# Waterproof metal gear digital servo, standard size

**Who needs it and why**
- Builders of model cars, boats, aircraft and small robots want a strong servo that drops into the standard bay and keeps working through spray, dust and jammed linkages.

**Performance at 6 V**
- Stall torque 1.99 N·m (20 kg·cm); input at stall about 22 W.
- 60° in 0.13 s without load.
- Working torque 0.66 N·m (2.7 kg on a 25 mm horn), in short moves with pauses.
- A jammed horn must not burn it out.
- Travel 180°, from pulses of 500 to 2,500 µs. The horn must not get more than 10° past either end.
- Free play at the horn: 1° at most.
- At stall, 80 N across the spline, 2 mm below its tip.

**Size, mass, environment**
- 70 g at most, with its lead.
- 32 mm at most below the mounting face.
- IP54. Immersion is not required.

**What it must fit**
- Cut-out 41 × 20.7 mm. Only the lead's exit may stand out further, by 6 mm at most.
- Four fixings on 48.5 × 9.8 mm, for M4 screws or rubber grommets.
- Output axis on the long centreline, 10 mm from the middle, toward the lead.
- Horns with the 25-tooth, 5.9 mm spline and an M3 screw, threaded 6 mm deep.
- Receivers giving 4.8 to 6 V through 0.64 mm square pins at 2.54 mm pitch. The usual JR-type plug is rated at 3 A.
- Lead at least 250 mm long.

**Volume and maker**
- 100,000 a year.
- We make small drives and have our own tool room, presses, lathes, gear cutting, moulding and electronics assembly. Suppliers nearby cast, forge, sinter, extrude, draw, heat-treat and plate.

---

## A narrow window for the gear ratio

The brief fixes both torque and speed, so the motor and the ratio have to be chosen together. A cored brushed motor, 17 mm across and 20 long, runs free at 20,300 rpm in its usual winding. Its 1.5 Ω, with lead, fuse and bridge, lets 3.6 A through at 6 V, which leaves 9.7 mN·m.

The speed, 462°/s or 77 rpm, allows that winding at most 20,300 / 77 = 264:1. With a greased train at an estimated 77 % efficiency, the torque needs at least 1.99 / (0.0097 × 0.77) = 266:1, so no ratio would serve.

The motor is therefore wound to order, with 3 % fewer turns of thicker wire. It runs free at 20,900 rpm, has 1.41 Ω and gives 10.0 mN·m at the 3.8 A that a stall then draws. Ratios from 258:1 to 271:1 serve. A brushless motor would widen this window, but needs six switches and rotor sensing on a board of 16 × 15 mm. The cored motor stays.

## Motor upright, gears across the top

The motor stands at the end away from the output, pinion up, with the angle sensor and the board beside it. Lying along the case, it would need a first mesh that turns a corner, whose depth would have to be shimmed in every servo. Upright, every mesh is a plain spur pair, and the compound gears drop onto vertical pins.

Three meshes would need 6.4:1 each. At module 0.5, a last pair of 10:64 teeth gives a wheel 32 mm across, in a room 18 mm wide. Four meshes fit: 9:46 and 11:49 at module 0.3, 10:35 at 0.4 and 10:33 at 0.5, together 263:1. The last wheel is 17.0 mm across and passes the screw posts by about 0.2 mm.

## Three compound gears on two pins

The first and third gears share a pin 10.75 mm from the output. The second turns on a shorter pin, 9 mm further on. That pin would stand almost over the motor's shaft, so its nylon post bridges the motor pinion, and the second wheel is a hat that fits over the post.

Tooth forces at stall grow from about 7 N at the first wheel to 27, 91 and 241 N. The wheels follow them: aluminium 7075, brass, then case-hardened steel for the third wheel and the output gear. The third wheel's flanks bear an estimated 1,750 MPa, far beyond brass. The second wheel's bear about 1,000, which may dent them: if a stall test shows it, that wheel must be steel too.

The three gears' pinions are hardened steel. Shifting their teeth outward by 0.42 of a module leaves the smallest a wall of 0.39 mm over its 2.03 bore; unshifted it would be 0.26. Each is hobbed from end to end, and its stubbed teeth key into splines broached in its wheel, so torque does not depend on a press fit.

The long pin is a bought hardened roller of 2 mm. With the last pinion's 241 N taken as a point load between bushes 10.6 mm apart, it bends at about 810 MPa, or some 940 with the radial and the third wheel's forces added. Hardened bearing steel, which yields at about 1,700 MPa, bears that.

## Holding the output against 80 N

Two ball bearings carry the output, their middles 8.75 mm apart. With the side load square to the case's long axis, the upper one takes (241 × 2.5 + 80 × 14.6) / 8.75 = 202 N, or 204 with the radial tooth force; in the worst direction it takes 207. An MR106 is rated at 218 N static. The lower one takes 234 N when the side load reverses, and 237 at worst. A second MR106 would be overloaded, so it is an MR126, rated at 292 N.

The lower bearing sits inside a skirt under the gear, on a hollow journal of the deck. This leaves the axis free for the sensor's shaft.

The output gear combines teeth, spline, skirt, stop lug and a flatted socket. Cut from bar, it would need a set-up for nearly each of them. At this volume it is metal injection moulded, then tapped, hardened, ground for both bearings and plated. At the spline's 5.3 mm root, around the M3 thread, stall torque gives 76 MPa in shear.

## Reading and stopping the angle

A 5 kΩ potentiometer hangs under the deck. Its 220° track covers the 190° between the stops. An acetal coupler with three crush ribs grips its shaft without play, and one flat lets it go on only one way.

The lug meets two nylon blocks in the top cover about 5° beyond each end of travel. At stall the contact bears about 75 MPa.

## An aluminium ring between nylon covers

At the working load the motor draws 1.34 A and makes 1.34² × 1.41 = 2.5 W. In an all-nylon case the heat would leave mainly beside the motor. An aluminium middle case, with the motor bonded into it, spreads the heat over 26 cm².

Its outline is constant, so it is extruded, sawn, milled at both ends and anodised. A die casting would need draft in the motor seat, and boring all the same. The covers and the gear deck are moulded in PA6-GF30 with straight pulls and 0.5° of draft on their outer walls. Crush ribs take up moulding scatter where deck, case and top cover locate each other.

## Keeping spray out

Both case joints carry a closed 0.6 mm O-ring, stretched round a spigot outside the screws and squeezed 24 %. One ring seals the shaft and four seal the screws. The lead leaves through a rubber grommet across the lower joint. Inside it the wires dip, so that the lower case ring passes above them.

## Board, lead and a 3 A plug

The board lies in the bottom cover and carries the controller, a 4 V regulator, the H-bridge and, behind the plus pad, a slow 3 A fuse of about 0.03 Ω. The motor's two wires and the sensor's three have slack, so the cover can be laid aside with its wires attached.

Stall current exceeds the plug's rating. The controller therefore cuts back to the working current after 2 s above 3 A or 8 s above 1.5 A, and switches off at 70 °C. It calculates the current from its duty and the sensor's speed, as there is no shunt.

## Building and opening it

The deck, with its sensor, drops into the case, and the motor is bonded in from below. The upper ring, pins, first gear, second gear, output and third gear follow from above with grease, then the top cover. The wired bottom cover closes the case. Four 2 × 32 screws clamp everything from below, and the same four open it for service. The board is held by dabs of silicone that peel.

## Check against the brief

**Drive.** Stall torque is 10.0 mN·m × 263 × 0.77 = 2.03 N·m, 2 % above the target and dependent on the grease: to be tested. Input is 6 × 3.8 = 23 W against about 22, some 4 % over: to be tested, and unless the buyer agrees to it, the controller must trim its duty at stall by 2 %, which uses up the spare torque. Speed works out at 20,900 / 263 = 79.5 rpm, or 0.126 s for 60°, which leaves 3 % for grease and seal drag: to be tested. If they take more, the motor must lose a few more turns, at the cost of more stall current.

**Working load.** The torque is within reach, but the bare case sheds only about 1 W at a 40 K rise, against 2.5 W made. The pauses are essential, and the permissible duty is to be tested. So is survival of a jam.

**Motion.** Travel is 180° for pulses of 500 to 2,500 µs, with stops about 5° beyond, where 10° is allowed: met, if the nylon blocks hold. Their 75 MPa at stall is to be tested warm and damp; if they give, lug and blocks must overlap more. Tooth backlash gives 0.4° at the horn. With play on pins and journals the estimate is 0.9° against 1°: to be tested.

**Side load.** At 1.99 N·m the bearings hold 80 N, with only 5 % in hand at the upper one. At the 2.03 N·m worked out above, that one takes 208 N of its 218: to be checked at the measured stall torque.

**Size and fit.** Mass is 62 g of the 70 allowed: met. The body is 40.5 × 20.2 mm for a cut-out of 41 × 20.7 and reaches 28.2 mm below the mounting face, of 32; the grommet stands out 5 mm, of 6: all met. Fixings, output position, spline, horn thread and supply match: met. The plug fits, but 22 W at 6 V is already 3.7 A against its 3 A, and a stall here draws 3.8 A: will the buyer allow that for 2 s? The lead is over 270 mm: met.

**IP54.** To be tested. The weak places are the case's 0.28 mm edge outside each ring, and the bottom cover's lip, 0.3 mm thick beside the motor.

**Fire.** Without a fuse, a shorted bridge or a reversed battery could set the lead alight. The slow 3 A fuse carries 3 A for hours and 6 A for at least 1 s, or 36 A²s; a 2 s stall puts 3.8² × 2 = 29 A²s through it. At 6 A it may take two minutes to open, while each loaded wire makes 4.8 W a metre and warms by an estimated 60 K; a dead short opens it far sooner. Both the stall and the short are to be tested. There is still no guard against reversed supply: the fuse saves the lead, but perhaps not the board, which needs a reverse-blocking MOSFET before release.

**Weaknesses.** The potentiometer's track wears. A stall overloads the plug for seconds, which stays open until the buyer answers. If the answer is no, the controller must hold the supply to 3 A, and stall torque drops to about 1.8 N·m, short of the brief.

design.py (build123d, millimetres) builds the pieces and their assembly, and ends with product, the parts list, where each made piece names the folder of its shop programs. Its other words: bodies: what moves as one, the first standing still; joins: how the copies of a body hold; joints: a tree, each at 0 in the pose drawn; couples: gears, screws, belts and cables; cables: drawn only; order: each copy with the way it comes from, and how far; show: about six seconds of the product at work; yearly: how many are made in a year; spec: the ratings, loads, sizes and flows of such a product; drives: what moves each axis; tools: tool points with their payload. Part 1 of 2:

FILE: design.py
"""Standard-size digital servo, 20 kg cm: three-layer case, four spur meshes, cored motor, potentiometer and H-bridge."""

from math import acos, atan2, cos, degrees, hypot, pi, radians, sin, tan

from build123d import *


# ---- Case. Its pieces share one origin, the middle of the underside; names in _Z are heights above it.
CASE_L, CASE_W, CASE_R = 40.5, 20.2, 0.8  # standard servo bay, 41 x 20.7
LOWER_JOINT_Z, UPPER_JOINT_Z = 5.9, 28.2
WALL = 1.3
DRAFT, INSIDE_R = 0.5, 0.4
LEAD_IN = 0.3
SCREW_X, SCREW_Y = 17.5, 7.4
OUTPUT_X = 10.0
ROOM_OFFSET = 1.6  # the top cover's room and the case's rebates pass this far outside the screws' axes
ROOM_L, ROOM_W = 2 * (SCREW_X + ROOM_OFFSET), 2 * (SCREW_Y + ROOM_OFFSET)
SPIGOT_PLAY, SPIGOT_EDGE = 0.1, 0.2  # a side, for moulding scatter and damp, of the deck and of the bottom cover's lip; their lead-in
SPIGOT_OFFSET = ROOM_OFFSET - SPIGOT_PLAY
CORNER_OFFSET = 0.8  # all their corners are centred this far outside the screws, which leaves a wall there
SIDE_RIB_R, SIDE_RIB_PITCH, SIDE_RIB_BITE = 0.4, 6.0, 0.02  # crush ribs that take up this play round the deck

# ---- Gear train, 263 : 1. Each mesh: module, teeth of the pinion, teeth of the wheel
MESH_1, MESH_2, MESH_3, MESH_4 = (0.3, 9, 46), (0.3, 11, 49), (0.4, 10, 35), (0.5, 10, 33)
PRESSURE_ANGLE = 20
SHIFT = 0.42  # pinions outward, wheels inward
BACKLASH = 0.02  # each gear; the teeth give 0.4 degrees at the spline, and with the play on pins and journals 0.9
END_PLAY, FACE_GAP = 0.25, 0.4  # along each pin, and between wheels that overlap


def centres(mesh):
    return mesh[0] * (mesh[1] + mesh[2]) / 2


def ratio(mesh):
    return mesh[2] / mesh[1]


def pinion_d(mesh):
    return round(mesh[0] * (mesh[1] + 2 + 2 * SHIFT) - 0.05, 1)


def wheel_d(mesh):
    return round(mesh[0] * (mesh[2] + 2 - 2 * SHIFT) - 0.05, 1)


CENTRE_PIN_X = OUTPUT_X - centres(MESH_4)
SHORT_PIN_X = CENTRE_PIN_X - centres(MESH_3)
MOTOR_X = CENTRE_PIN_X - centres(MESH_1)

# Wheels: underside, face width, and the bore over its broached splines
WHEEL_1_Z, WHEEL_1_B, WHEEL_1_BORE = 26.3, 1.0, 3.4
WHEEL_2_Z, WHEEL_2_B, WHEEL_2_BORE = WHEEL_1_Z + WHEEL_1_B + FACE_GAP, 1.5, 4.0
WHEEL_3_Z, WHEEL_3_B, WHEEL_3_BORE = 34.1, 2.2, 5.0
POST_TOP_Z = 30.8  # low, so that the second gear has a long bore
HAT_D, HAT_H, HAT_ROOM_D, HAT_ROOM_H = 8.4, WHEEL_3_Z - FACE_GAP - WHEEL_2_Z, 6.4, POST_TOP_Z + 0.2 - WHEEL_2_Z  # the second wheel is a hat over the deck's post
PRESS = 0.015  # on the diameter: each pinion's stubbed teeth drive its wheel by their flanks, and their tips only hold it on
PIN_D, LONG_PIN_L, SHORT_PIN_L = 2.0, 13.8, 9.8  # needle rollers to DIN 5402
PINION_BORE = 2.03  # reamed and stopped off from the thin case, which moves it 0.002; too small for the shop to hone
BUSH_D, BUSH_L, BUSH_BORE, BUSH_FLANGE_D, BUSH_FLANGE_H = 3.6, 1.8, 2.01, 4.4, 0.3
BUSH_SEAT_D = BUSH_D - 0.03  # a knurl keys the bush into the nylon; the bush is drawn smooth
RIB_SEAT_PLAY, RIB_BITE = 0.1, 0.08  # on the diameter: a ribbed seat's play, and what is crushed of its ribs
LOWER_BUSH_Z, UPPER_BUSH_Z = 26.1, 36.7  # thrust faces
PINION_1_Z, PINION_3_Z, PINION_2_Z = LOWER_BUSH_Z, WHEEL_2_Z + WHEEL_2_B + FACE_GAP, POST_TOP_Z
PINION_1_L = PINION_3_Z - PINION_1_Z
PINION_2_L = UPPER_BUSH_Z - END_PLAY - PINION_2_Z
PINION_3_L = UPPER_BUSH_Z - END_PLAY - PINION_3_Z
PINION_1_SEAT = WHEEL_1_Z + WHEEL_1_B - PINION_1_Z
PINION_2_SEAT = WHEEL_2_Z + HAT_H - PINION_2_Z
PINION_3_SEAT = PINION_3_Z + PINION_3_L - WHEEL_3_Z
MOTOR_PINION_Z, MOTOR_PINION_L, MOTOR_PINION_BORE = 25.3, 2.1, 1.5
KNURL_D = 1.52  # over the fine knurl on the motor's shaft, whose crests bite into the pinion's sized bore; it is drawn smooth
GEAR_EDGE, BEARING_EDGE = 0.1, 0.15

# ---- Output gear
OUTPUT_Z, OUTPUT_B = 29.7, 4.0
OUTPUT_FILLET_R = 0.25  # at the roots of its moulded teeth; the other gears get theirs from the hob
TIP_Z = 45.8
SPLINE_D, SPLINE_TEETH, SPLINE_L, SPLINE_EDGE = 5.9, 25, 4.8, 0.5  # standard 25T servo spline
SPLINE_ROOT_D, SPLINE_ROOT_W, SPLINE_ANGLE = 5.3, 0.12, 75
HORN_SCREW_D, HORN_SCREW_PITCH, HORN_THREAD_L, HORN_HOLE_L, HORN_SINK_D = 3.0, 0.5, 6.0, 7.5, 3.6  # M3 horn screw
BEARING_BORE = 6.0
UPPER_BEARING_Z, UPPER_BEARING_D, UPPER_BEARING_W = 36.7, 10.0, 2.5  # MR106, static rating 218 N; it takes 204 N at stall with 80 N on the spline
LOWER_BEARING_Z, LOWER_BEARING_D, LOWER_BEARING_W = WHEEL_2_Z, 12.0, 3.0  # MR126, static rating 292 N; it takes 234 N under the same loads
SHAFT_D, JOURNAL_D, LOWER_SEAT_D = BEARING_BORE - 0.01, BEARING_BORE - 0.02, LOWER_BEARING_D - 0.01  # both inner rings slide on, the lower outer ring is pressed
HUB_D, SKIRT_D, SKIRT_H = 6.6, 14.4, OUTPUT_Z - LOWER_BEARING_Z  # the skirt holds the lower bearing below the mesh
RELIEF_D, RELIEF_H = 10.4, 0.3  # clears the lower bearing's inner ring
SOCKET_Z = LOWER_BEARING_Z + LOWER_BEARING_W + RELIEF_H
SOCKET_D, SOCKET_FLAT, SOCKET_H = 5.0, 1.9, 3.0  # for the sensor's coupler; its one flat faces the stop lug
COUPLER_PRESS, COUPLER_RIB_R, COUPLER_RIB_Y = 0.06, 0.25, 0.95
LUG_T, LUG_R, LUG_Z = 2.0, 7.3, UPPER_BEARING_Z - FACE_GAP  # stop lug on the gear's upper face
TRAVEL, STOP_ANGLE = 90, 95  # each way: the controller's range, and the stop beyond it

# ---- Top cover
SHOULDER_Z, PLATFORM_Z, STEP_Z, BOSS_Z = 37.4, 39.8, 40.3, 41.2
SHOULDER_BEVEL = 0.6
PLATFORM_W, PLATFORM_END_X, PLATFORM_R, PLATFORM_BEVEL = 18.2, -19.1, 2.6, 1.0
STEP_D, BOSS_D, SHAFT_HOLE_D = 13.8, 11.0, 6.2
EAR_SPAN, EAR_T, EAR_TIP_W, EAR_R = 54.0, 2.6, 19.0, 1.5
MOUNT_L, MOUNT_W, MOUNT_D, MOUNT_SLOT = 48.5, 9.8, 4.5, 2.7  # standard servo mounting, M4 or grommets
RIB_T, RIB_H, RIB_END_X = 1.3, 1.2, 26.7
BLEND_R = 0.2
LABEL_X, LABEL_SIDE, LABEL_R, LABEL_T, LABEL_GAP = -4.9, 14.0, 1.6, 0.15, 0.2
POST_R, PILOT_D, PILOT_H = 1.8, 1.7, 6.8  # corner posts for the case screws
BUSH_BOSS_D, BEARING_BOSS_D, WEB_T = 5.6, 12.4, 1.0
STOP_Z, STOP_R, STOP_L, STOP_CORE_D = OUTPUT_Z + OUTPUT_B + FACE_GAP, 4.9, 4.0, 1.5  # blocks that take the stall torque from the lug

# ---- Seals
GASKET_CORD, GROOVE_W, GROOVE_H = 0.6, 0.72, 0.45  # each case ring is stretched 3 % round its spigot, squeezed 24 %, and fills 85 % of its groove
UPPER_GROOVE_Z = UPPER_JOINT_Z - GROOVE_H
SHAFT_CORD, SHAFT_GLAND_D, SHAFT_GLAND_H = 0.8, 7.2, 1.0
SCREW_CORD, SCREW_GLAND_D, SCREW_GLAND_H = 0.5, 2.8, 0.65

# ---- Middle case
MIDDLE_L, MIDDLE_W, MIDDLE_R = 40.0, 19.8, 1.2
MIDDLE_WALL = 1.2
BORE_L, BORE_W = MIDDLE_L - 2 * MIDDLE_WALL, MIDDLE_W - 2 * MIDDLE_WALL
MOTOR_SEAT_D, MOTOR_SEAT_STOCK, SEAT_GAP_W = 17.06, 0.3, 9.0
CHANNEL_D, CHANNEL_RIB_D, CHANNEL_SLIT, PROFILE_R = 2.4, 4.6, 1.6, 0.4

# ---- Gear deck
DECK_Z, DECK_UNDER_Z, DECK_FLOOR_Z, GUARD_Z, DECK_RIM_Z = 23.5, 24.6, 25.9, 27.3, 29.4  # the rim stands 1.2 into the top cover
RIM_T, GATE_BOSS_X, GATE_BOSS_D = 0.9, 3.9, 2.2
DECK_CORNER_Z, DECK_END_PLAY, PIP_D, PIP_H, PIP_OFFSET = 28.6, 0.1, 0.7, 0.14, 1.0  # the cover seats on the case, and its posts hold the deck down by crushing four pips
RECESS_D, CHAMBER_D, CHAMBER_Z = 14.5, 4.0, 27.7
POST_D, POST_STEP_Z, POST_TIP_D = 5.6, 28.7, 4.4
JOURNAL_FOOT_D, JOURNAL_TOP_Z, SENSOR_HOLE_D = 7.0, LOWER_BEARING_Z + LOWER_BEARING_W - 0.1, 3.3
PIN_Z, SHORT_PIN_Z, PIN_BITE = LOWER_BUSH_Z - BUSH_L, CHAMBER_Z + RIM_T, 0.03
SENSOR_SCREW_Y, SENSOR_BOSS_D, SENSOR_PILOT_D, SENSOR_PILOT_H, SENSOR_FENCE_H = 6.25, 3.8, 1.35, 4.6, 2.5
SENSOR_NIP = 0.1  # the bosses end short of the sensor's back, so that the screw heads clamp it

# ---- Bottom cover and grommet
RELIEF_L, RELIEF_W, RELIEF_R, HEAD_SEAT_Z = 5.0, 4.7, 2.0, 1.5
FOOT_R = 0.5
FOOT_POST_R, SCREW_HOLE_D = 2.2, 2.1
LIP_T, LIP_Z, LIP_END_PLAY, MOTOR_ROOM_D = 0.9, 6.9, 0.2, 17.2
LEDGE_X, LEDGE_W, LEDGE_REACH, BOARD_PLAY = (4.5, 8.5, 12.5), 1.2, 0.6, 0.15
LEAD_Z, LEAD_D, LEAD_WEB = 5.4, 1.5, 0.5
LEAD_SLOPE = 6  # inside the grommet the lead dips under the case ring
GROMMET_W, GROMMET_H, GROMMET_L = 6.1, 3.1, 5.0
MOUTH_WALL, MOUTH_L = 0.5, 0.6
COLLAR_W, COLLAR_H, COLLAR_T = 6.9, 3.9, 1.1
NOTCH_W, NOTCH_Z, NECK_SQUEEZE = GROMMET_W - 0.3, 3.6, 0.1  # the notch and the case squeeze the rubber by a fifth, which seals and grips the lead

# ---- Board
BOARD_X, BOARD_Z, BOARD_L, BOARD_W, BOARD_T, BOARD_CLIP = 9.5, 5.5, 16.2, 15.2, 1.0, 3.6
LEAD_PADS = [(6.7, k * LEAD_D) for k in (-1, 0, 1)]  # signal, plus, minus
MOTOR_PADS = [(-6.5, 6.3), (-6.5, -6.3)]
SENSOR_PADS = [(1.5 + k * 1.9, -6.3) for k in (-1, 0, 1)]  # 4 V, wiper, minus
POWER_HOLE_D, SIGNAL_HOLE_D = 0.7, 0.6
FUSE_X, FUSE_L, FUSE_W, FUSE_T = 4.0, 3.2, 1.6, 0.9  # on the board, behind the plus pad

# ---- Bought units
MOTOR_D, MOTOR_L, MOTOR_SHAFT_D, MOTOR_BOSS_D, MOTOR_BOSS_H = 17.0, 20.0, 1.5, 5.0, 0.9
MOTOR_CAN_T, MAGNET_T, MOTOR_TAG_Y, MOTOR_TAG_H, MOTOR_WIRE_D = 0.6, 1.9, 5.0, 1.6, 0.9
SENSOR_SIDE, SENSOR_H, SENSOR_SHAFT_D, SENSOR_FLAT = 9.0, 5.0, 3.0, 0.7  # the flat lies so far from the axis
SENSOR_TAG_X, SENSOR_TAG_PITCH, SENSOR_TAG_H, SENSOR_WIRE_D = 3.2, 2.5, 2.0, 0.8
SENSOR_LOOP_X, SENSOR_LOOP_R, SENSOR_LOOP_SLANT = 4.8, 2.8, 45  # slack in its wires
SENSOR_Z = DECK_UNDER_Z - SENSOR_H
CASE_SCREW = (2.0, 32.0, 3.8, 1.4)  # shank, length, head across, head high; it grips 4.8 of the top cover
SENSOR_SCREW = (1.6, 4.0, 4.6, 1.2)
PLUG_L, PLUG_W, PLUG_T, PLUG_PITCH, PLUG_KEY, PLUG_KEY_L = 14.0, 8.0, 2.6, 2.54, 0.6, 9.0  # JR servo plug for 0.64 square pins
PLUG_CELL, PLUG_NOSE, PLUG_MOUTH, PLUG_WINDOW, PLUG_LATCH_X = 1.9, 0.8, 1.0, (8.0, 10.4), 5.0
CONTACT_SIDE, CONTACT_PIN, CRIMP_X = 1.7, 0.64, 1.0
PLUG_AT, PLUG_HEADING, PLUG_DIP, PLUG_ROLL = (36.5, 8.5, 15.5), 117, 8, 39

# The coiled lead: a place on its middle wire, and the way from the orange wire to the brown one
COIL = [
    ((30.5, -0.2, 5.5), (0.1, 1, 0.1)), ((37.2, -0.8, 4.8), (0, 1, 0.1)), ((44.3, -2, 6.3), (0, 1, 0.1)),
    ((47.5, -2.6, 14.4), (0.1, 1, 0.1)), ((43.6, -1.3, 20.2), (0.1, 1, 0.1)), ((37.1, 0.8, 20.3), (0.1, 1, 0)),
    ((32.5, 3.5, 12.6), (0.2, 1, 0)), ((35.6, 3.7, 5), (0.3, 0.9, 0.2)), ((44.8, -0.6, 3.1), (0.2, 1, 0.1)),
    ((49.2, -3.5, 13.2), (0.2, 1, 0)), ((45.6, -2, 21), (0.1, 1, 0.1)), ((37.2, 2.1, 23.2), (0.2, 1, 0)),
    ((31.4, 6, 13.3), (0.3, 1, 0)), ((35.4, 5.4, 3.4), (0.2, 1, 0.1)), ((47.2, 0.4, 2.3), (0.2, 1, -0.1)),
    ((51.8, -2.6, 14.4), (0.4, 0.9, 0)), ((47, -1.1, 25.1), (0.2, 1, 0)), ((37.1, 2, 26.3), (0.2, 0.9, -0.2)),
    ((30, 5.1, 16.9), (0.5, 0.8, -0.2)), ((27, 4.8, 5.7), (0.5, 0.8, 0)), ((29.9, 0.9, 2), (0.1, 1, -0.3)),
    ((37.4, -4.5, 5.7), (0.1, 0.3, -0.9)), ((39.2, -4.3, 8), (0.5, 0, -0.9)), ((41.4, -1.2, 11.5), (0.6, -0.1, -0.8)),
    ((44.8, 3.3, 13.2), (0.2, -0.1, -1)), ((50.2, 3.9, 15), (0.1, 0.1, -1)), ((53.8, -0.1, 17.8), (0.3, 0.1, -0.9)),
    ((53.2, -7.7, 19.2), (0.3, -0.1, -0.9)), ((47.8, -11.4, 17.5), (0.1, 0.1, -1)), ((39.7, -6.4, 15.4), (0.5, 0.3, -0.8)),
    ((38.2, 0.7, 15.8), (0.8, 0, -0.6)),
]

UP = (Align.CENTER, Align.CENTER, Align.MIN)
DOWN = (Align.CENTER, Align.CENTER, Align.MAX)
CORNERS = [(sx, sy) for sx in (1, -1) for sy in (1, -1)]


def level(z):
    return Plane.XY.offset(z)


def polar(radius, angle):
    return radius * cos(angle), radius * sin(angle)


def teeth(module, count, shift, tip_d, fillet_r=0):
    """Section of an involute gear with one tooth on +X."""
    pressure = radians(PRESSURE_ANGLE)
    pitch_r = module * count / 2
    base_r, root_r, tip_r = pitch_r * cos(pressure), pitch_r + module * (shift - 1.25), tip_d / 2
    thickness = module * (pi / 2 + 2 * shift * tan(pressure)) - BACKLASH

    def half(radius):
        roll = acos(min(base_r / radius, 1))
        return thickness / 2 / pitch_r + tan(pressure) - pressure - tan(roll) + roll

    foot_r = max(base_r, root_r)
    flank = [foot_r, (foot_r + tip_r) / 2, tip_r]
    with BuildSketch(mode=Mode.PRIVATE) as section:
        with BuildLine():
            for k in range(count):
                middle, gap = 2 * pi * k / count, pi / count
                for side in (-1, 1):
                    ThreePointArc(*[polar(r, middle + side * half(r)) for r in flank])
                    if foot_r > root_r:
                        Line(*[polar(r, middle + side * half(r)) for r in (root_r, foot_r)])
                ThreePointArc(*[polar(tip_r, middle + side * half(tip_r)) for side in (-1, 0, 1)])
                ThreePointArc(*[polar(root_r, middle + gap + side * (gap - half(root_r))) for side in (-1, 0, 1)])
        make_face()
        if fillet_r:
            fillet([v for v in section.vertices() if hypot(v.X, v.Y) < root_r + 0.01], fillet_r)
    return section.sketch


def pinion_teeth(mesh):
    return teeth(mesh[0], mesh[1], SHIFT, pinion_d(mesh) + 0.02)


def wheel_teeth(mesh, fillet_r=0):
    return teeth(mesh[0], mesh[2], -SHIFT, wheel_d(mesh) + 0.02, fillet_r)


def half_section(*points):
    """The face that a turned piece is revolved from, through (diameter, z)."""
    with BuildSketch(Plane.XZ, mode=Mode.PRIVATE) as section:
        with BuildLine():
            Polyline(*[(d / 2, z) for d, z in points], close=True)
        make_face()
    return section.sketch


def rim_section(offset):
    """The outline whose sides pass offset outside the axes of the four case screws."""
    with BuildSketch(mode=Mode.PRIVATE) as rim:
        RectangleRounded(2 * (SCREW_X + offset), 2 * (SCREW_Y + offset), offset - CORNER_OFFSET)
    return rim.sketch


def side_ribs(offset, radius):
    """Crush ribs along the four sides of the case, their centres offset outside the screws' axes."""
    with BuildSketch(mode=Mode.PRIVATE) as ribs:
        with GridLocations(SIDE_RIB_PITCH, 2 * (SCREW_Y + offset), 5, 2):
            Circle(radius)
        with GridLocations(2 * (SCREW_X + offset), SIDE_RIB_PITCH, 2, 2):
            Circle(radius)
    return ribs.sketch


def flatted_section(d, flat):
    """A round with one flat, which faces +X."""
    with BuildSketch(mode=Mode.PRIVATE) as section:
        Circle(d / 2)
        with Locations((flat, 0)):
            Rectangle(d, d, align=(Align.MIN, Align.CENTER), mode=Mode.SUBTRACT)
    return section.sketch


def spline_pilot_d(mesh):
    """The drilled hole that a wheel's splines are broached from; it clears the pinion's roots."""
    return round(mesh[0] * (mesh[1] + 2 * SHIFT - 2.5) + 0.15, 1)


def spline_section(mesh, bore):
    """A wheel's bore: it has the shape of the stubbed teeth of the pinion that it sits on."""
    with BuildSketch(mode=Mode.PRIVATE) as section:
        add(pinion_teeth(mesh))
        Circle(bore / 2, mode=Mode.INTERSECT)
        Circle(spline_pilot_d(mesh) / 2)
    return section.sketch


def crush_ribs(tip_d, count, radius):
    """Ribs on the wall of a wide seat; they take up the moulding's scatter."""
    with BuildSketch(mode=Mode.PRIVATE) as ribs:
        with PolarLocations(tip_d / 2 + radius, count, start_angle=180 / count):
            Circle(radius)
    return ribs.sketch


def corner_posts(radius):
    """A post round each case screw, run out into both walls."""
    reach = ROOM_OFFSET + WALL / 2
    with BuildSketch(mode=Mode.PRIVATE) as posts:
        with GridLocations(2 * SCREW_X + reach - radius, 2 * SCREW_Y + reach - radius, 2, 2):
            Rectangle(radius + reach, radius + reach)
        fillet(posts.vertices().sort_by_distance((0, 0, 0))[:4], radius)
        fillet(posts.vertices().sort_by_distance((0, 0, 0))[-4:], ROOM_OFFSET)
    return posts.sketch


def platform_section(inset):
    """The raised platform: round about the output, square at the motor end."""
    with BuildSketch(mode=Mode.PRIVATE) as platform:
        with Locations((OUTPUT_X, 0)):
            Rectangle(OUTPUT_X - PLATFORM_END_X - inset, PLATFORM_W - 2 * inset, align=(Align.MAX, Align.CENTER))
            Circle(PLATFORM_W / 2 - inset)
        fillet(platform.vertices().group_by(Axis.X)[0], PLATFORM_R - inset)
    return platform.sketch


def make_top_cover():
    ceiling_z, roof_z, post_z = SHOULDER_Z - WALL, PLATFORM_Z - WALL, DECK_CORNER_Z + DECK_END_PLAY
    bush_seat_z = UPPER_BUSH_Z + BUSH_FLANGE_H
    bearing_top_z, ear_z = UPPER_BEARING_Z + UPPER_BEARING_W, UPPER_JOINT_Z + EAR_T
    ear_root_x = CASE_L / 2 - 1.5 * CASE_R
    ear_l, wall_x = EAR_SPAN / 2 - ear_root_x, CASE_L / 2 - (EAR_T + INSIDE_R) * tan(radians(DRAFT)) - 0.01
    rib_slope = degrees(atan2(RIB_H, RIB_END_X - MIDDLE_L / 2))
    stops = [Pos(OUTPUT_X, 0) * Rot(Z=side * STOP_ANGLE) * Pos(STOP_R + (STOP_L + 0.5) / 2, side * (LUG_T + STOP_L) / 2) for side in (1, -1)]
    with BuildPart() as cover:
        # Body, with its shoulder bevelled at both ends
        with BuildSketch(level(UPPER_JOINT_Z)):
            RectangleRounded(CASE_L, CASE_W, CASE_R)
        extrude(amount=SHOULDER_Z - UPPER_JOINT_Z, taper=DRAFT)
        with BuildSketch(Plane.XZ):
            with Locations((CASE_L / 2, SHOULDER_Z), (-CASE_L / 2, SHOULDER_Z)):
                RegularPolygon(SHOULDER_BEVEL + 0.1, 4)
        extrude(amount=CASE_W, both=True, mode=Mode.SUBTRACT)
        fillet(cover.edges().group_by(Axis.Z)[-1], BLEND_R)

        # Ears with open mounting holes, a blend at the root and a round-backed rib each
        with BuildSketch(level(UPPER_JOINT_Z)) as ears:
            with PolarLocations(ear_root_x, 2):
                Trapezoid(CASE_W - 0.04, ear_l, 90 - degrees(atan2(CASE_W - EAR_TIP_W, 2 * ear_l)), rotation=-90, align=(Align.CENTER, Align.MIN))
            fillet([v for v in ears.vertices() if abs(v.X) > CASE_L / 2], EAR_R)
        extrude(amount=EAR_T, taper=DRAFT)
        with BuildSketch(Plane.XZ.shift_origin((0, 0, ear_z))):
            Rectangle(2 * (wall_x + INSIDE_R), INSIDE_R, align=(Align.CENTER, Align.MIN))
            with Locations((wall_x + INSIDE_R, INSIDE_R), (-wall_x - INSIDE_R, INSIDE_R)):
                Circle(INSIDE_R, mode=Mode.SUBTRACT)
        extrude(amount=CASE_W / 2 - CASE_R, both=True)
        with BuildSketch(level(UPPER_JOINT_Z)):
            with GridLocations(MOUNT_L, MOUNT_W, 2, 2):
                Circle(MOUNT_D / 2)
            with GridLocations(EAR_SPAN, MOUNT_W, 2, 2):
                Rectangle(EAR_SPAN - MOUNT_L, MOUNT_SLOT)
        extrude(amount=EAR_T, mode=Mode.SUBTRACT)
        for side in (1, -1):
            with BuildSketch(Plane((side * RIB_END_X, 0, ear_z), x_dir=(0, 1, 0), z_dir=(-side * cos(radians(rib_slope)), 0, sin(radians(rib_slope))))):
                RectangleRounded(RIB_T, 2 * RIB_H, 0.45 * RIB_T, align=(Align.CENTER, Align.MIN if side > 0 else Align.MAX))
            extrude(amount=RIB_END_X - ROOM_L / 2)

        # Platform, round step, output boss and label recess
        extrude(level(SHOULDER_Z) * platform_section(0), amount=PLATFORM_Z - SHOULDER_Z, taper=DRAFT)
        chamfer(cover.edges().group_by(Axis.Z)[-1], PLATFORM_BEVEL)
        for d, z0, z1 in ((STEP_D, PLATFORM_Z, STEP_Z), (BOSS_D, STEP_Z, BOSS_Z)):
            with Locations((OUTPUT_X, 0, z0)):
                Cylinder(d / 2, z1 - z0, align=UP)
            fillet(cover.edges().group_by(Axis.Z)[-1], LEAD_IN)
            fillet([e for e in cover.edges().filter_by(GeomType.CIRCLE) if abs(e.radius - d / 2) + abs(e.arc_center.Z - z0) < 0.01], 0.9 * BLEND_R)
        with BuildSketch(level(PLATFORM_Z)):
            with Locations((LABEL_X, 0)):
                RectangleRounded(LABEL_SIDE + 2 * LABEL_GAP, LABEL_SIDE + 2 * LABEL_GAP, LABEL_R + LABEL_GAP)
        extrude(amount=-LABEL_T - 0.05, mode=Mode.SUBTRACT)

        # Gear room; its wall goes over the deck's rim, and crush ribs centre it there
        with BuildSketch(level(UPPER_JOINT_Z)):
            add(rim_section(ROOM_OFFSET))
        extrude(amount=ceiling_z - UPPER_JOINT_Z, taper=DRAFT, mode=Mode.SUBTRACT)
        fillet(cover.edges().filter_by_position(Axis.Z, ceiling_z - 0.01, ceiling_z + 0.01), INSIDE_R)
        with BuildSketch(level(ceiling_z)):
            add(platform_section(WALL))
            add(corner_posts(POST_R + 0.2), mode=Mode.SUBTRACT)
        extrude(amount=roof_z - ceiling_z, taper=DRAFT, mode=Mode.SUBTRACT)
        with BuildSketch(level(ceiling_z)):
            add(side_ribs(SPIGOT_OFFSET - 1.5 * SIDE_RIB_BITE + SIDE_RIB_R, SIDE_RIB_R + (ceiling_z - DECK_RIM_Z) * tan(radians(DRAFT))))
        extrude(amount=UPPER_JOINT_Z - ceiling_z, taper=DRAFT)

        # Corner posts: they hold the deck down in its rebate and take the screws
        with BuildSketch(level(ceiling_z)):
            add(corner_posts(POST_R + 0.05))
        extrude(amount=post_z - ceiling_z, taper=DRAFT)
        with Locations(*[(sx * SCREW_X, sy * SCREW_Y, post_z) for sx, sy in CORNERS]):
            Cylinder(PILOT_D / 2, PILOT_H, align=UP, mode=Mode.SUBTRACT)
            Cone(PILOT_D / 2 + 0.2, PILOT_D / 2, LEAD_IN, align=UP, mode=Mode.SUBTRACT)

        # Bosses for the bushes and the bearing, their webs, and the two cored stop blocks
        with BuildSketch(level(bush_seat_z)):
            with Locations((CENTRE_PIN_X, 0), (SHORT_PIN_X, 0)):
                Circle(BUSH_BOSS_D / 2)
                Rectangle(WEB_T, PLATFORM_W - WALL)
            with Locations((SHORT_PIN_X, 0)):
                Rectangle(OUTPUT_X - SHORT_PIN_X, WEB_T, align=(Align.MIN, Align.CENTER))
            with Locations((OUTPUT_X, 0)):
                Circle(BEARING_BOSS_D / 2)
        extrude(amount=roof_z - bush_seat_z)
        with BuildSketch(level(roof_z)):
            with Locations(*stops):
                Rectangle(STOP_L + 0.5, STOP_L)
            Rectangle(ROOM_L, ROOM_W + 0.2, mode=Mode.INTERSECT)
            with Locations((CENTRE_PIN_X, 0)):
                Circle(wheel_d(MESH_3) / 2 + FACE_GAP, mode=Mode.SUBTRACT)
        extrude(amount=STOP_Z - roof_z, taper=DRAFT)
        with BuildSketch(level(STOP_Z)):
            with Locations(*stops):
                Circle(STOP_CORE_D / 2)
        extrude(amount=roof_z - STOP_Z, taper=DRAFT, mode=Mode.SUBTRACT)
        with Locations((CENTRE_PIN_X, 0, bush_seat_z), (SHORT_PIN_X, 0, bush_seat_z)):
            Cylinder(BUSH_SEAT_D / 2, BUSH_L - BUSH_FLANGE_H + 0.1, align=UP, mode=Mode.SUBTRACT)
            Cone(BUSH_SEAT_D / 2 + 0.15, BUSH_SEAT_D / 2, LEAD_IN, align=UP, mode=Mode.SUBTRACT)

        # Bearing seat, gland of the shaft ring and shaft hole
        seat_d, gland_z = UPPER_BEARING_D + RIB_SEAT_PLAY, bearing_top_z + SHAFT_GLAND_H
        bore = half_section(
            (0, bush_seat_z), (seat_d + LEAD_IN, bush_seat_z), (seat_d, bush_seat_z + LEAD_IN), (seat_d, bearing_top_z), (SHAFT_GLAND_D + LEAD_IN, bearing_top_z),
            (SHAFT_GLAND_D, bearing_top_z + 0.15), (SHAFT_GLAND_D, gland_z), (SHAFT_HOLE_D, gland_z), (SHAFT_HOLE_D, BOSS_Z), (0, BOSS_Z))
        revolve(Pos(OUTPUT_X, 0) * bore, Axis((OUTPUT_X, 0, 0), (0, 0, 1)), mode=Mode.SUBTRACT)
        extrude(Pos(OUTPUT_X, 0, bearing_top_z) * crush_ribs(UPPER_BEARING_D - RIB_BITE, 12, 0.5), amount=bearing_top_z - bush_seat_z - LEAD_IN, dir=(0, 0, -1))
    return cover.part


def case_section(seat_d):
    """The extruded profile: a tube with a curved motor seat and two screw channels."""
    with BuildSketch(mode=Mode.PRIVATE) as voids:
        RectangleRounded(BORE_L, BORE_W, CHANNEL_D / 2)
        with Locations((MOTOR_X, 0)):
            Circle(MOTOR_SEAT_D / 2 + MIDDLE_WALL, mode=Mode.SUBTRACT)
        with Locations((-BORE_L / 2, 0)):
            Rectangle(MOTOR_D / 2, SEAT_GAP_W, align=(Align.MIN, Align.CENTER))
        wedges = [v for v in voids.vertices() if abs(v.Y) > BORE_W / 2 - 0.01 and abs(v.X - MOTOR_X) < MOTOR_D / 3]
        fillet(wedges, 1.5 * PROFILE_R)
        with Locations((MOTOR_X, 0)):
            Circle(seat_d / 2)
        with Locations((SCREW_X, SCREW_Y), (SCREW_X, -SCREW_Y)):
            Circle(CHANNEL_RIB_D / 2, mode=Mode.SUBTRACT)
            Circle(CHANNEL_D / 2)
        for side in (1, -1):
            with Locations(Location((SCREW_X, side * SCREW_Y), side * 45)):
                Rectangle(CHANNEL_RIB_D, CHANNEL_SLIT, align=(Align.MAX, Align.CENTER))
    with BuildSketch(mode=Mode.PRIVATE) as profile:
        RectangleRounded(MIDDLE_L, MIDDLE_W, MIDDLE_R)
        add(voids.sketch, mode=Mode.SUBTRACT)
    return profile.sketch


def make_middle_case():
    with BuildPart() as case:
        extrude(level(LOWER_JOINT_Z) * case_section(MOTOR_SEAT_D), amount=UPPER_JOINT_Z - LOWER_JOINT_Z, dir=(0, 0, 1))
        # Rebates for the deck and for the bottom cover's lip, each with a step for its case ring
        rebate_z = LIP_Z + LIP_END_PLAY
        for face_z, floor_z, way in ((UPPER_JOINT_Z, DECK_Z, -1), (LOWER_JOINT_Z, rebate_z, 1)):
            extrude(level(face_z) * rim_section(ROOM_OFFSET), amount=floor_z - face_z, dir=(0, 0, 1), mode=Mode.SUBTRACT)
            extrude(level(face_z) * rim_section(SPIGOT_OFFSET + GROOVE_W), amount=GROOVE_H, dir=(0, 0, way), mode=Mode.SUBTRACT)
        # Lead-in of the motor seat
        with Locations((MOTOR_X, 0, rebate_z)):
            Cone(MOTOR_SEAT_D / 2 + LEAD_IN, MOTOR_SEAT_D / 2, LEAD_IN, align=UP, mode=Mode.SUBTRACT)
    return case.part


def make_bottom_cover():
    room_l, room_w, ledge_y = ROOM_L - 2 * (SPIGOT_PLAY + LIP_T), ROOM_W - 2 * (SPIGOT_PLAY + LIP_T), BOARD_W / 2 - LEDGE_REACH
    with BuildPart() as cover:
        # Tray, rounded at its foot
        with BuildSketch(level(LOWER_JOINT_Z)):
            RectangleRounded(CASE_L, CASE_W, CASE_R)
        extrude(amount=-LOWER_JOINT_Z, taper=DRAFT)
        fillet(cover.edges().group_by(Axis.Z)[0], FOOT_R)

        # The lip enters the middle case and carries the case ring, outside the screws and all round
        with BuildSketch(level(LOWER_JOINT_Z)):
            add(rim_section(SPIGOT_OFFSET))
        extrude(amount=LIP_Z - LOWER_JOINT_Z, taper=DRAFT)
        chamfer(cover.edges().group_by(Axis.Z)[-1], SPIGOT_EDGE, SPIGOT_EDGE / 2)

        # Room between the screw posts, eased for the motor
        with BuildSketch(level(LIP_Z)):
            Rectangle(room_l, room_w)
            add(corner_posts(FOOT_POST_R), mode=Mode.SUBTRACT)
        extrude(amount=WALL - LIP_Z, taper=DRAFT, mode=Mode.SUBTRACT)
        with Locations((MOTOR_X, 0, LIP_Z)):
            Cone(MOTOR_ROOM_D / 2 - (LIP_Z - WALL) * tan(radians(DRAFT)), MOTOR_ROOM_D / 2, LIP_Z - WALL, align=DOWN, mode=Mode.SUBTRACT)

        # Roofs over the corner reliefs, and stepped ledges for the board
        with BuildSketch(level(WALL)):
            with GridLocations(CASE_L, CASE_W, 2, 2):
                RectangleRounded(2 * (RELIEF_L + RIM_T), 2 * (RELIEF_W + RIM_T), RELIEF_R + RIM_T)
            add(rim_section(SPIGOT_OFFSET), mode=Mode.INTERSECT)
        extrude(amount=HEAD_SEAT_Z - 0.2)
        for y, top_z in ((ledge_y, BOARD_Z), (BOARD_W / 2 + BOARD_PLAY, BOARD_Z + BOARD_T)):
            with BuildSketch(level(WALL)):
                with Locations(*[(x, 0) for x in LEDGE_X]):
                    Rectangle(LEDGE_W, room_w + LIP_T)
                    Rectangle(LEDGE_W, 2 * y, mode=Mode.SUBTRACT)
            extrude(amount=top_z - WALL, taper=DRAFT)

        # Corner reliefs, screw holes and their glands
        with BuildSketch():
            with GridLocations(CASE_L, CASE_W, 2, 2):
                RectangleRounded(2 * RELIEF_L, 2 * RELIEF_W, RELIEF_R)
        extrude(amount=HEAD_SEAT_Z, mode=Mode.SUBTRACT)
        with Locations(*[(sx * SCREW_X, sy * SCREW_Y, HEAD_SEAT_Z) for sx, sy in CORNERS]):
            Cylinder(SCREW_HOLE_D / 2, LIP_Z, align=UP, mode=Mode.SUBTRACT)
            Cylinder(SCREW_GLAND_D / 2, SCREW_GLAND_H, align=UP, mode=Mode.SUBTRACT)

        # The grommet's notch, and room for its inner collar, which stands in for the lip there
        with Locations((CASE_L / 2, 0, NOTCH_Z)):
            Box(4 * WALL, NOTCH_W, LIP_Z, align=UP, mode=Mode.SUBTRACT)
        with Locations((SCREW_X + SPIGOT_OFFSET, 0, LIP_Z - COLLAR_H - 0.1)):
            Box(2 * COLLAR_T, COLLAR_W + 0.2, LIP_Z, align=(Align.MAX, Align.CENTER, Align.MIN), mode=Mode.SUBTRACT)
    return cover.part


def make_gear_deck():
    """Carries the pins, the lower bearing and the sensor, and centres the motor."""
    length, width = ROOM_L - 2 * SPIGOT_PLAY, ROOM_W - 2 * SPIGOT_PLAY
    bush_seat_z = LOWER_BUSH_Z - BUSH_FLANGE_H
    pin_seat_d, pin_seat_h = PIN_D + RIB_SEAT_PLAY, POST_TOP_Z - SHORT_PIN_Z
    with BuildPart() as deck:
        # The rim, closed round the screws, carries the case ring and centres the top cover; the skirt, open at the corners, stands in the case on crush ribs
        for z in (DECK_RIM_Z, DECK_Z):
            with BuildSketch(level(UPPER_GROOVE_Z)):
                add(rim_section(SPIGOT_OFFSET))
            extrude(amount=z - UPPER_GROOVE_Z, taper=DRAFT)
        chamfer(deck.edges().group_by(Axis.Z)[0], LEAD_IN)
        chamfer(deck.edges().group_by(Axis.Z)[-1], SPIGOT_EDGE, SPIGOT_EDGE / 2)
        with BuildSketch(level(UPPER_GROOVE_Z)):
            add(side_ribs(ROOM_OFFSET + SIDE_RIB_BITE - SIDE_RIB_R, SIDE_RIB_R))
        extrude(amount=DECK_Z + 2 * LEAD_IN - UPPER_GROOVE_Z, taper=DRAFT)
        with Locations(*[(sx * SCREW_X, sy * SCREW_Y, DECK_Z) for sx, sy in CORNERS]):
            Cylinder(SCREW_HOLE_D / 2, DECK_RIM_Z - DECK_Z, align=UP, mode=Mode.SUBTRACT)
        with BuildSketch(level(UPPER_GROOVE_Z)):
            with GridLocations(2 * SCREW_X + CHANNEL_D, 2 * SCREW_Y + CHANNEL_D, 2, 2):
                RectangleRounded(2 * CHANNEL_D - 0.1, 2 * CHANNEL_D - 0.1, CHANNEL_D / 2 - 0.05)
        extrude(amount=DECK_Z - UPPER_GROOVE_Z, taper=-DRAFT, mode=Mode.SUBTRACT)
        for z0, z1 in ((DECK_RIM_Z, DECK_FLOOR_Z), (DECK_Z, DECK_UNDER_Z)):
            with BuildSketch(level(z0)):
                Rectangle(length - 2 * RIM_T, width - 2 * RIM_T)
                with GridLocations(2 * SCREW_X, 2 * SCREW_Y, 2, 2):
                    Circle(FOOT_POST_R, mode=Mode.SUBTRACT)
            extrude(amount=z1 - z0, mode=Mode.SUBTRACT)

        # Seats for the top cover's posts, a pip on each
        with BuildSketch(level(DECK_CORNER_Z)):
            add(corner_posts(FOOT_POST_R + 0.2))
        extrude(amount=DECK_RIM_Z - DECK_CORNER_Z, mode=Mode.SUBTRACT)
        with Locations(*[(sx * (SCREW_X - PIP_OFFSET), sy * (SCREW_Y - PIP_OFFSET), DECK_CORNER_Z) for sx, sy in CORNERS]):
            Cone(PIP_D / 2, PIP_D / 2 - PIP_H, PIP_H, align=UP)

        # Guard round the first wheel, and the post for the short pin
        with Locations((CENTRE_PIN_X, 0, DECK_FLOOR_Z)):
            Cylinder(RECESS_D / 2 + RIM_T + 0.1, GUARD_Z - DECK_FLOOR_Z, align=UP)
        for d, z0, z1 in ((POST_D, DECK_FLOOR_Z, POST_STEP_Z), (POST_TIP_D, POST_STEP_Z, POST_TOP_Z)):
            with Locations((SHORT_PIN_X, 0, z0)):
                Cylinder(d / 2, z1 - z0, align=UP)
        with BuildSketch(level(POST_TOP_Z)):
            with Locations((CENTRE_PIN_X, 0)):
                Circle(RECESS_D / 2 + 0.05)
        extrude(amount=DECK_FLOOR_Z - POST_TOP_Z, taper=DRAFT, mode=Mode.SUBTRACT)

        # Journal for the lower bearing, with webs to the rim
        with BuildSketch(level(DECK_FLOOR_Z)):
            with Locations((OUTPUT_X, 0)):
                Rectangle(WEB_T, width - RIM_T)
                Rectangle(length / 2 - OUTPUT_X - RIM_T / 2, WEB_T, align=(Align.MIN, Align.CENTER))
        extrude(amount=GUARD_Z - DECK_FLOOR_Z)
        journal = half_section(
            (0, DECK_FLOOR_Z), (JOURNAL_FOOT_D, DECK_FLOOR_Z), (JOURNAL_FOOT_D - 0.1, LOWER_BEARING_Z), (JOURNAL_D, LOWER_BEARING_Z), (JOURNAL_D, JOURNAL_TOP_Z - LEAD_IN),
            (JOURNAL_D - LEAD_IN, JOURNAL_TOP_Z), (0, JOURNAL_TOP_Z))
        revolve(Pos(OUTPUT_X, 0) * journal, Axis((OUTPUT_X, 0, 0), (0, 0, 1)))

        # Underside: motor pad, bush boss and ribs; the sensor's fence and screw bosses; a boss that keeps the gate's stub off every fit
        with BuildSketch(level(DECK_Z)):
            with Locations((MOTOR_X, 0)):
                Circle(MOTOR_BOSS_D / 2 + WALL)
                Rectangle(WEB_T, width - RIM_T)
                Rectangle(CENTRE_PIN_X - MOTOR_X, WEB_T, align=(Align.MIN, Align.CENTER))
            with Locations((CENTRE_PIN_X, 0)):
                Circle(BUSH_BOSS_D / 2)
                Rectangle(WEB_T, width - RIM_T)
        extrude(amount=DECK_UNDER_Z - DECK_Z)
        with Locations((OUTPUT_X, 0, DECK_UNDER_Z)):
            Box(SENSOR_SIDE + 2 * WEB_T, SENSOR_SIDE + 2 * WEB_T, SENSOR_FENCE_H, align=DOWN)
        with BuildSketch(level(DECK_UNDER_Z)):
            with Locations((OUTPUT_X, SENSOR_SCREW_Y), (OUTPUT_X, -SENSOR_SCREW_Y)):
                Circle(SENSOR_BOSS_D / 2)
            with Locations((GATE_BOSS_X, 0)):
                Circle(GATE_BOSS_D / 2)
        extrude(amount=SENSOR_NIP - SENSOR_H, taper=DRAFT)
        with BuildSketch(level(SENSOR_Z)):
            with Locations((OUTPUT_X, 0)):
                Rectangle(SENSOR_SIDE + 0.15, SENSOR_SIDE + 0.15)
        extrude(amount=SENSOR_H, taper=DRAFT, mode=Mode.SUBTRACT)

        # Holes
        with Locations((OUTPUT_X, SENSOR_SCREW_Y, SENSOR_Z), (OUTPUT_X, -SENSOR_SCREW_Y, SENSOR_Z)):
            Cylinder(SENSOR_PILOT_D / 2, SENSOR_PILOT_H, align=UP, mode=Mode.SUBTRACT)
        with Locations((OUTPUT_X, 0, DECK_UNDER_Z)):
            Cone(SENSOR_HOLE_D / 2 + 0.08, SENSOR_HOLE_D / 2, JOURNAL_TOP_Z - DECK_UNDER_Z, align=UP, mode=Mode.SUBTRACT)
        with Locations((MOTOR_X, 0, DECK_Z)):
            Cylinder(MOTOR_BOSS_D / 2 + 0.03, DECK_UNDER_Z - DECK_Z, align=UP, mode=Mode.SUBTRACT)
            Cone(MOTOR_BOSS_D / 2 + 0.2, MOTOR_BOSS_D / 2 + 0.03, LEAD_IN, align=UP, mode=Mode.SUBTRACT)
            Cylinder(CHAMBER_D / 2, CHAMBER_Z - DECK_Z, align=UP, mode=Mode.SUBTRACT)
        with Locations((CENTRE_PIN_X, 0, DECK_FLOOR_Z)):
            Cylinder(BUSH_SEAT_D / 2, DECK_FLOOR_Z - PIN_Z, align=DOWN, mode=Mode.SUBTRACT)
            Cylinder(BUSH_FLANGE_D / 2 + 0.1, DECK_FLOOR_Z - bush_seat_z, align=DOWN, mode=Mode.SUBTRACT)

        # Seat of the short pin, which is pressed in between ribs
        with Locations((SHORT_PIN_X, 0, POST_TOP_Z)):
            Cylinder(pin_seat_d / 2, pin_seat_h, align=DOWN, mode=Mode.SUBTRACT)
            Cone(pin_seat_d / 2, pin_seat_d / 2 + 0.15, LEAD_IN, align=DOWN, mode=Mode.SUBTRACT)
        extrude(Pos(SHORT_PIN_X, 0, POST_TOP_Z - LEAD_IN) * crush_ribs(PIN_D - PIN_BITE, 6, 0.25), amount=pin_seat_h - LEAD_IN, dir=(0, 0, -1))
    return deck.part


def output_outline():
    """Diameter and height along the outside of the output gear, from the tip of the spline down."""
    tip, hub, gear_d, shaft_d = TIP_Z - OUTPUT_Z, UPPER_BEARING_Z - END_PLAY - OUTPUT_Z, wheel_d(MESH_4), SHAFT_D
    return [
        (SPLINE_D - 2 * SPLINE_EDGE, tip), (SPLINE_D, tip - SPLINE_EDGE), (SPLINE_D, tip - SPLINE_L), (shaft_d, tip - SPLINE_L - 0.2), (shaft_d, hub), (HUB_D, hub),
        (HUB_D + 0.05, OUTPUT_B), (gear_d - 4 * GEAR_EDGE, OUTPUT_B), (gear_d, OUTPUT_B - 2 * GEAR_EDGE), (gear_d, 0)]

def make_output_gear():
    tip, seat_d, seat_z, socket_z = TIP_Z - OUTPUT_Z, LOWER_SEAT_D, LOWER_BEARING_W - SKIRT_H, SOCKET_Z - OUTPUT_Z
    core_d, groove_h = HORN_SCREW_D - HORN_SCREW_PITCH, (SPLINE_D - SPLINE_ROOT_D) / 2 + 0.02
    with BuildPart() as gear:
        # Blank, with the seat of the lower bearing in its skirt
        revolve(half_section(
            (0, tip), *output_outline(), (SKIRT_D + 0.05, 0), (SKIRT_D, -SKIRT_H), (seat_d + LEAD_IN, -SKIRT_H), (seat_d, LEAD_IN / 2 - SKIRT_H), (seat_d, seat_z),
            (RELIEF_D, seat_z), (RELIEF_D, socket_z), (0, socket_z)))
        # Gear teeth and spline
        with BuildSketch():
            Circle(wheel_d(MESH_4))
            add(wheel_teeth(MESH_4, OUTPUT_FILLET_R), mode=Mode.SUBTRACT)
        extrude(amount=OUTPUT_B, mode=Mode.SUBTRACT)
        with BuildSketch(level(tip)):
            with PolarLocations(SPLINE_ROOT_D / 2, SPLINE_TEETH):
                Trapezoid(SPLINE_ROOT_W + 2 * groove_h * tan(radians(SPLINE_ANGLE / 2)), groove_h, 90 - SPLINE_ANGLE / 2, rotation=90, align=(Align.CENTER, Align.MAX))
        extrude(amount=-SPLINE_L, mode=Mode.SUBTRACT)
        # Tapped hole for the horn screw
        revolve(half_section(
            (0, tip), (HORN_SINK_D, tip), (HORN_SCREW_D, tip - LEAD_IN), (HORN_SCREW_D, tip - HORN_THREAD_L), (core_d, tip - HORN_THREAD_L), (core_d, tip - HORN_HOLE_L),
            (0, tip - HORN_HOLE_L - 0.3 * core_d)), mode=Mode.SUBTRACT)
        # Socket for the sensor's coupler, and stop lug
        extrude(level(socket_z) * flatted_section(SOCKET_D, SOCKET_FLAT), amount=SOCKET_H, dir=(0, 0, 1), mode=Mode.SUBTRACT)
        chamfer(gear.faces().filter_by(Plane.XY).filter_by_position(Axis.Z, socket_z - 0.01, socket_z + 0.01)[0].inner_wires()[0].edges(), 2 * GEAR_EDGE)
        with BuildSketch(level(OUTPUT_B)):
            with Locations((LUG_R, 0)):
                RectangleRounded(LUG_R - SOCKET_D / 2, LUG_T, LEAD_IN, align=(Align.MAX, Align.CENTER))
        extrude(amount=LUG_Z - OUTPUT_Z - OUTPUT_B, taper=DRAFT)
    return gear.part


def make_sensor_coupler():
    """Pressed into the output gear; three crush ribs grip the sensor's shaft without play, and its flat lets it go on one way only."""
    rib_x = COUPLER_RIB_R - RIB_BITE / 2
    with BuildPart() as coupler:
        extrude(flatted_section(SOCKET_D + COUPLER_PRESS, SOCKET_FLAT + COUPLER_PRESS / 2), amount=SOCKET_H, dir=(0, 0, 1))
        chamfer(coupler.edges().group_by(Axis.Z)[-1], LEAD_IN)
        extrude(flatted_section(SENSOR_SHAFT_D + RIB_SEAT_PLAY, SENSOR_FLAT + RIB_SEAT_PLAY / 2), amount=SOCKET_H, dir=(0, 0, 1), mode=Mode.SUBTRACT)
        chamfer(coupler.faces().sort_by(Axis.Z)[0].inner_wires()[0].edges(), LEAD_IN)
        with BuildSketch(level(SOCKET_H)):
            with Locations((SENSOR_FLAT + rib_x, COUPLER_RIB_Y), (SENSOR_FLAT + rib_x, -COUPLER_RIB_Y), (-SENSOR_SHAFT_D / 2 - rib_x, 0)):
                Circle(COUPLER_RIB_R)
        extrude(amount=1.5 * LEAD_IN - SOCKET_H)
    return coupler.part


def flat_wheel(mesh, width, pinion_mesh, bore):
    """A plain wheel, splined for its pinion."""
    with BuildPart() as wheel:
        extrude(wheel_teeth(mesh), amount=width, dir=(0, 0, 1))
        extrude(spline_section(pinion_mesh, bore), amount=width, dir=(0, 0, 1), mode=Mode.SUBTRACT)
        with Locations((0, 0, width)):
            Cone(spline_pilot_d(pinion_mesh) / 2 - GEAR_EDGE, spline_pilot_d(pinion_mesh) / 2 + 2 * GEAR_EDGE, 3 * GEAR_EDGE, align=DOWN, mode=Mode.SUBTRACT)
    return wheel.part


FIRST_WHEEL = (MESH_1, WHEEL_1_B, MESH_2, WHEEL_1_BORE)
THIRD_WHEEL = (MESH_3, WHEEL_3_B, MESH_4, WHEEL_3_BORE)


def make_first_wheel():
    return flat_wheel(*FIRST_WHEEL)


def make_third_wheel():
    """Case-hardened steel: at stall its flanks bear 1750 MPa and its roots 380."""
    return flat_wheel(*THIRD_WHEEL)


def make_second_wheel():
    """Teeth on the brim of a hat."""
    pilot_r = spline_pilot_d(MESH_3) / 2
    with BuildPart() as wheel:
        extrude(wheel_teeth(MESH_2), amount=WHEEL_2_B, dir=(0, 0, 1))
        Cylinder(HAT_D / 2, HAT_H, align=UP)
        chamfer(wheel.edges().sort_by(Axis.Z)[-1], LEAD_IN)
        Cylinder(HAT_ROOM_D / 2, HAT_ROOM_H, align=UP, mode=Mode.SUBTRACT)
        extrude(spline_section(MESH_3, WHEEL_2_BORE), amount=HAT_H, dir=(0, 0, 1), mode=Mode.SUBTRACT)
        with Locations((0, 0, HAT_H)):
            Cone(pilot_r - GEAR_EDGE, pilot_r + 2 * GEAR_EDGE, 3 * GEAR_EDGE, align=DOWN, mode=Mode.SUBTRACT)
    return wheel.part


def pinion_outline(mesh, length, wheel_bore, seat_l):
    """Diameter and height along a pinion's blank, from the end that goes into its wheel."""
    seat_d, tip_d = wheel_bore + PRESS, pinion_d(mesh)
    return [(seat_d - 2 * GEAR_EDGE, 0), (seat_d, 1.5 * GEAR_EDGE), (seat_d, seat_l), (tip_d, seat_l), (tip_d, length - GEAR_EDGE), (tip_d - 2 * GEAR_EDGE, length)]


def stepped_pinion(mesh, length, wheel_bore, seat_l):
    """Hobbed from end to end; over the seat the teeth are stubs that key it into its wheel."""
    with BuildPart() as pinion:
        revolve(half_section((PINION_BORE, 0), *pinion_outline(mesh, length, wheel_bore, seat_l), (PINION_BORE, length)))
        extrude(pinion_teeth(mesh), amount=length, dir=(0, 0, 1), mode=Mode.INTERSECT)
    return pinion.part


FIRST_PINION = (MESH_2, PINION_1_L, WHEEL_1_BORE, PINION_1_SEAT)
SECOND_PINION = (MESH_3, PINION_2_L, WHEEL_2_BORE, PINION_2_SEAT)
THIRD_PINION = (MESH_4, PINION_3_L, WHEEL_3_BORE, PINION_3_SEAT)


def make_first_pinion():
    return stepped_pinion(*FIRST_PINION)


def make_second_pinion():
    return stepped_pinion(*SECOND_PINION)


def make_third_pinion():
    return stepped_pinion(*THIRD_PINION)


def make_motor_pinion():
    with BuildPart() as pinion:
        extrude(pinion_teeth(MESH_1), amount=MOTOR_PINION_L, dir=(0, 0, 1))
        Cylinder(MOTOR_PINION_BORE / 2, MOTOR_PINION_L, align=UP, mode=Mode.SUBTRACT)
        Cone(MOTOR_PINION_BORE / 2 + GEAR_EDGE, MOTOR_PINION_BORE / 2, GEAR_EDGE, align=UP, mode=Mode.SUBTRACT)
    return pinion.part


def bush_outline():
    return [(BUSH_D - 2 * GEAR_EDGE, BUSH_L), (BUSH_D, BUSH_L - LEAD_IN), (BUSH_D, BUSH_FLANGE_H), (BUSH_FLANGE_D, BUSH_FLANGE_H), (BUSH_FLANGE_D, 0)]


def make_pin_bush():
    with BuildPart() as bush:
        revolve(half_section((BUSH_BORE, BUSH_L), *bush_outline(), (BUSH_BORE + 2 * GEAR_EDGE, 0), (BUSH_BORE, GEAR_EDGE)))
    return bush.part


def lead_section():
    """Three wires and the webs that bond them."""
    with BuildSketch(mode=Mode.PRIVATE) as lead:
        Rectangle(2 * LEAD_D, LEAD_WEB)
        with GridLocations(LEAD_D, 0, 3, 1):
            Circle(LEAD_D / 2 - 0.01)
    return lead.sketch


def lead_plane():
    """Square to the lead, where it leaves the grommet; in the grommet's coordinates."""
    return Plane((GROMMET_L, 0, 0), x_dir=(0, 1, 0), z_dir=(cos(radians(LEAD_SLOPE)), 0, sin(radians(LEAD_SLOPE))))


def make_grommet():
    """Its origin lies behind the middle of its mouth, in the outer face of the bottom cover."""
    neck = CASE_L / 2 - SCREW_X - SPIGOT_OFFSET
    with BuildPart() as grommet:
        # Sleeve with its oblong mouth, and outer collar
        with BuildSketch(Plane.YZ):
            RectangleRounded(GROMMET_W, GROMMET_H, 0.6)
        extrude(amount=GROMMET_L)
        fillet(grommet.edges().group_by(Axis.X)[-1], BLEND_R)
        with BuildSketch(Plane.YZ.offset(GROMMET_L)):
            RectangleRounded(GROMMET_W - 2 * MOUTH_WALL, GROMMET_H - 2 * MOUTH_WALL, LEAD_IN)
        extrude(amount=-MOUTH_L, mode=Mode.SUBTRACT)
        with BuildSketch(Plane.YZ):
            RectangleRounded(COLLAR_W, COLLAR_H, 0.7)
        extrude(amount=COLLAR_T)
        fillet(grommet.faces().filter_by(Plane.YZ).filter_by_position(Axis.X, COLLAR_T - 0.01, COLLAR_T + 0.01)[0].outer_wire().edges(), LEAD_IN)
        # The neck lies in the cover's notch, flush with the joint, and the case ring runs across it
        with BuildSketch(Plane.YZ):
            with Locations((0, (NOTCH_Z + LOWER_JOINT_Z) / 2 - LEAD_Z)):
                Rectangle(GROMMET_W, LOWER_JOINT_Z - NOTCH_Z + 2 * NECK_SQUEEZE)
        extrude(amount=-neck)
        with BuildSketch(Plane.YZ.offset(-neck)):
            with Locations((0, LIP_Z - LEAD_Z)):
                RectangleRounded(COLLAR_W, COLLAR_H, LEAD_IN, align=(Align.CENTER, Align.MAX))
        extrude(amount=-COLLAR_T)
        extrude(lead_plane() * lead_section(), amount=2 * GROMMET_L, both=True, mode=Mode.SUBTRACT)
    return grommet.part


def board_outline():
    x, y = BOARD_L / 2, BOARD_W / 2
    return [(-x, -y), (x - BOARD_CLIP, -y), (x, BOARD_CLIP - y), (x, y - BOARD_CLIP), (x - BOARD_CLIP, y), (-x, y)]


def make_control_board():
    with BuildPart() as board:
        with BuildSketch():
            Polygon(*board_outline(), align=None)
            with Locations(*LEAD_PADS, *MOTOR_PADS):
                Circle(POWER_HOLE_D / 2, mode=Mode.SUBTRACT)
            with Locations(*SENSOR_PADS):
                Circle(SIGNAL_HOLE_D / 2, mode=Mode.SUBTRACT)
        extrude(amount=BOARD_T)
    return board.part


def make_label():
    with BuildPart() as label:
        with BuildSketch():
            RectangleRounded(LABEL_SIDE, LABEL_SIDE, LABEL_R)
        extrude(amount=LABEL_T)
    return label.part


def make_motor():
    """Can with two magnets and its end cap; the front face lies on z = 0."""
    inside_r = MOTOR_D / 2 - MOTOR_CAN_T
    with BuildPart() as motor:
        Cylinder(MOTOR_D / 2, MOTOR_L, align=DOWN)
        fillet(motor.edges().filter_by(GeomType.CIRCLE), 0.4)
        with Locations((0, 0, -MOTOR_L / 2)):
            Cylinder(MOTOR_BOSS_D / 2, MOTOR_L + 2 * MOTOR_BOSS_H)
            Cylinder(inside_r, MOTOR_L - 4 * MOTOR_CAN_T, mode=Mode.SUBTRACT)
        with BuildSketch(level(-0.15 * MOTOR_L)):
            Circle(inside_r)
            Circle(inside_r - MAGNET_T, mode=Mode.SUBTRACT)
            Rectangle(MOTOR_BOSS_D, MOTOR_D, mode=Mode.SUBTRACT)
        extrude(amount=-0.6 * MOTOR_L)
        with Locations((0, 0, MOTOR_BOSS_H)):
            Cylinder(MOTOR_SHAFT_D / 2 + 0.03, MOTOR_L + MOTOR_BOSS_H + 0.4, align=DOWN, mode=Mode.SUBTRACT)
        with Locations((0, MOTOR_TAG_Y, -MOTOR_L), (0, -MOTOR_TAG_Y, -MOTOR_L)):
            Box(0.3, 1.6, MOTOR_TAG_H, align=DOWN)
    return motor.part


def make_motor_rotor():
    """Shaft, three-pole armature and commutator."""
    armature_r, reach = MOTOR_D / 2 - MOTOR_CAN_T - MAGNET_T - 0.3, MOTOR_PINION_Z + MOTOR_PINION_L - DECK_Z
    with BuildPart() as rotor:
        with BuildSketch(level(-0.2 * MOTOR_L)):
            Circle(armature_r)
            with PolarLocations(armature_r, 3):
                Rectangle(armature_r, 1.2, mode=Mode.SUBTRACT)
        extrude(amount=-MOTOR_L / 2)
        with Locations((0, 0, -0.7 * MOTOR_L)):
            Cylinder(MOTOR_SHAFT_D, MOTOR_L / 5, align=DOWN)
        with Locations((0, 0, reach)):
            Cylinder(MOTOR_SHAFT_D / 2, reach + MOTOR_L + 0.3, align=DOWN)
            Cylinder(KNURL_D / 2, MOTOR_PINION_L, align=DOWN)
        chamfer(rotor.edges().sort_by(Axis.Z)[-1], 0.15)
    return rotor.part


def make_potentiometer():
    """Square body with three solder tags; its front face lies on z = 0."""
    with BuildPart() as body:
        with BuildSketch():
            RectangleRounded(SENSOR_SIDE, SENSOR_SIDE, 0.8)
        extrude(amount=-SENSOR_H)
        chamfer(body.edges().group_by(Axis.Z)[-1], LEAD_IN)
        Cylinder(SENSOR_SHAFT_D / 2 + 0.03, SENSOR_H - 1, align=DOWN, mode=Mode.SUBTRACT)
        with Locations((SENSOR_TAG_X, 0, -SENSOR_H)):
            with GridLocations(0, SENSOR_TAG_PITCH, 1, 3):
                Box(0.3, 1.0, SENSOR_TAG_H, align=DOWN)
    return body.part
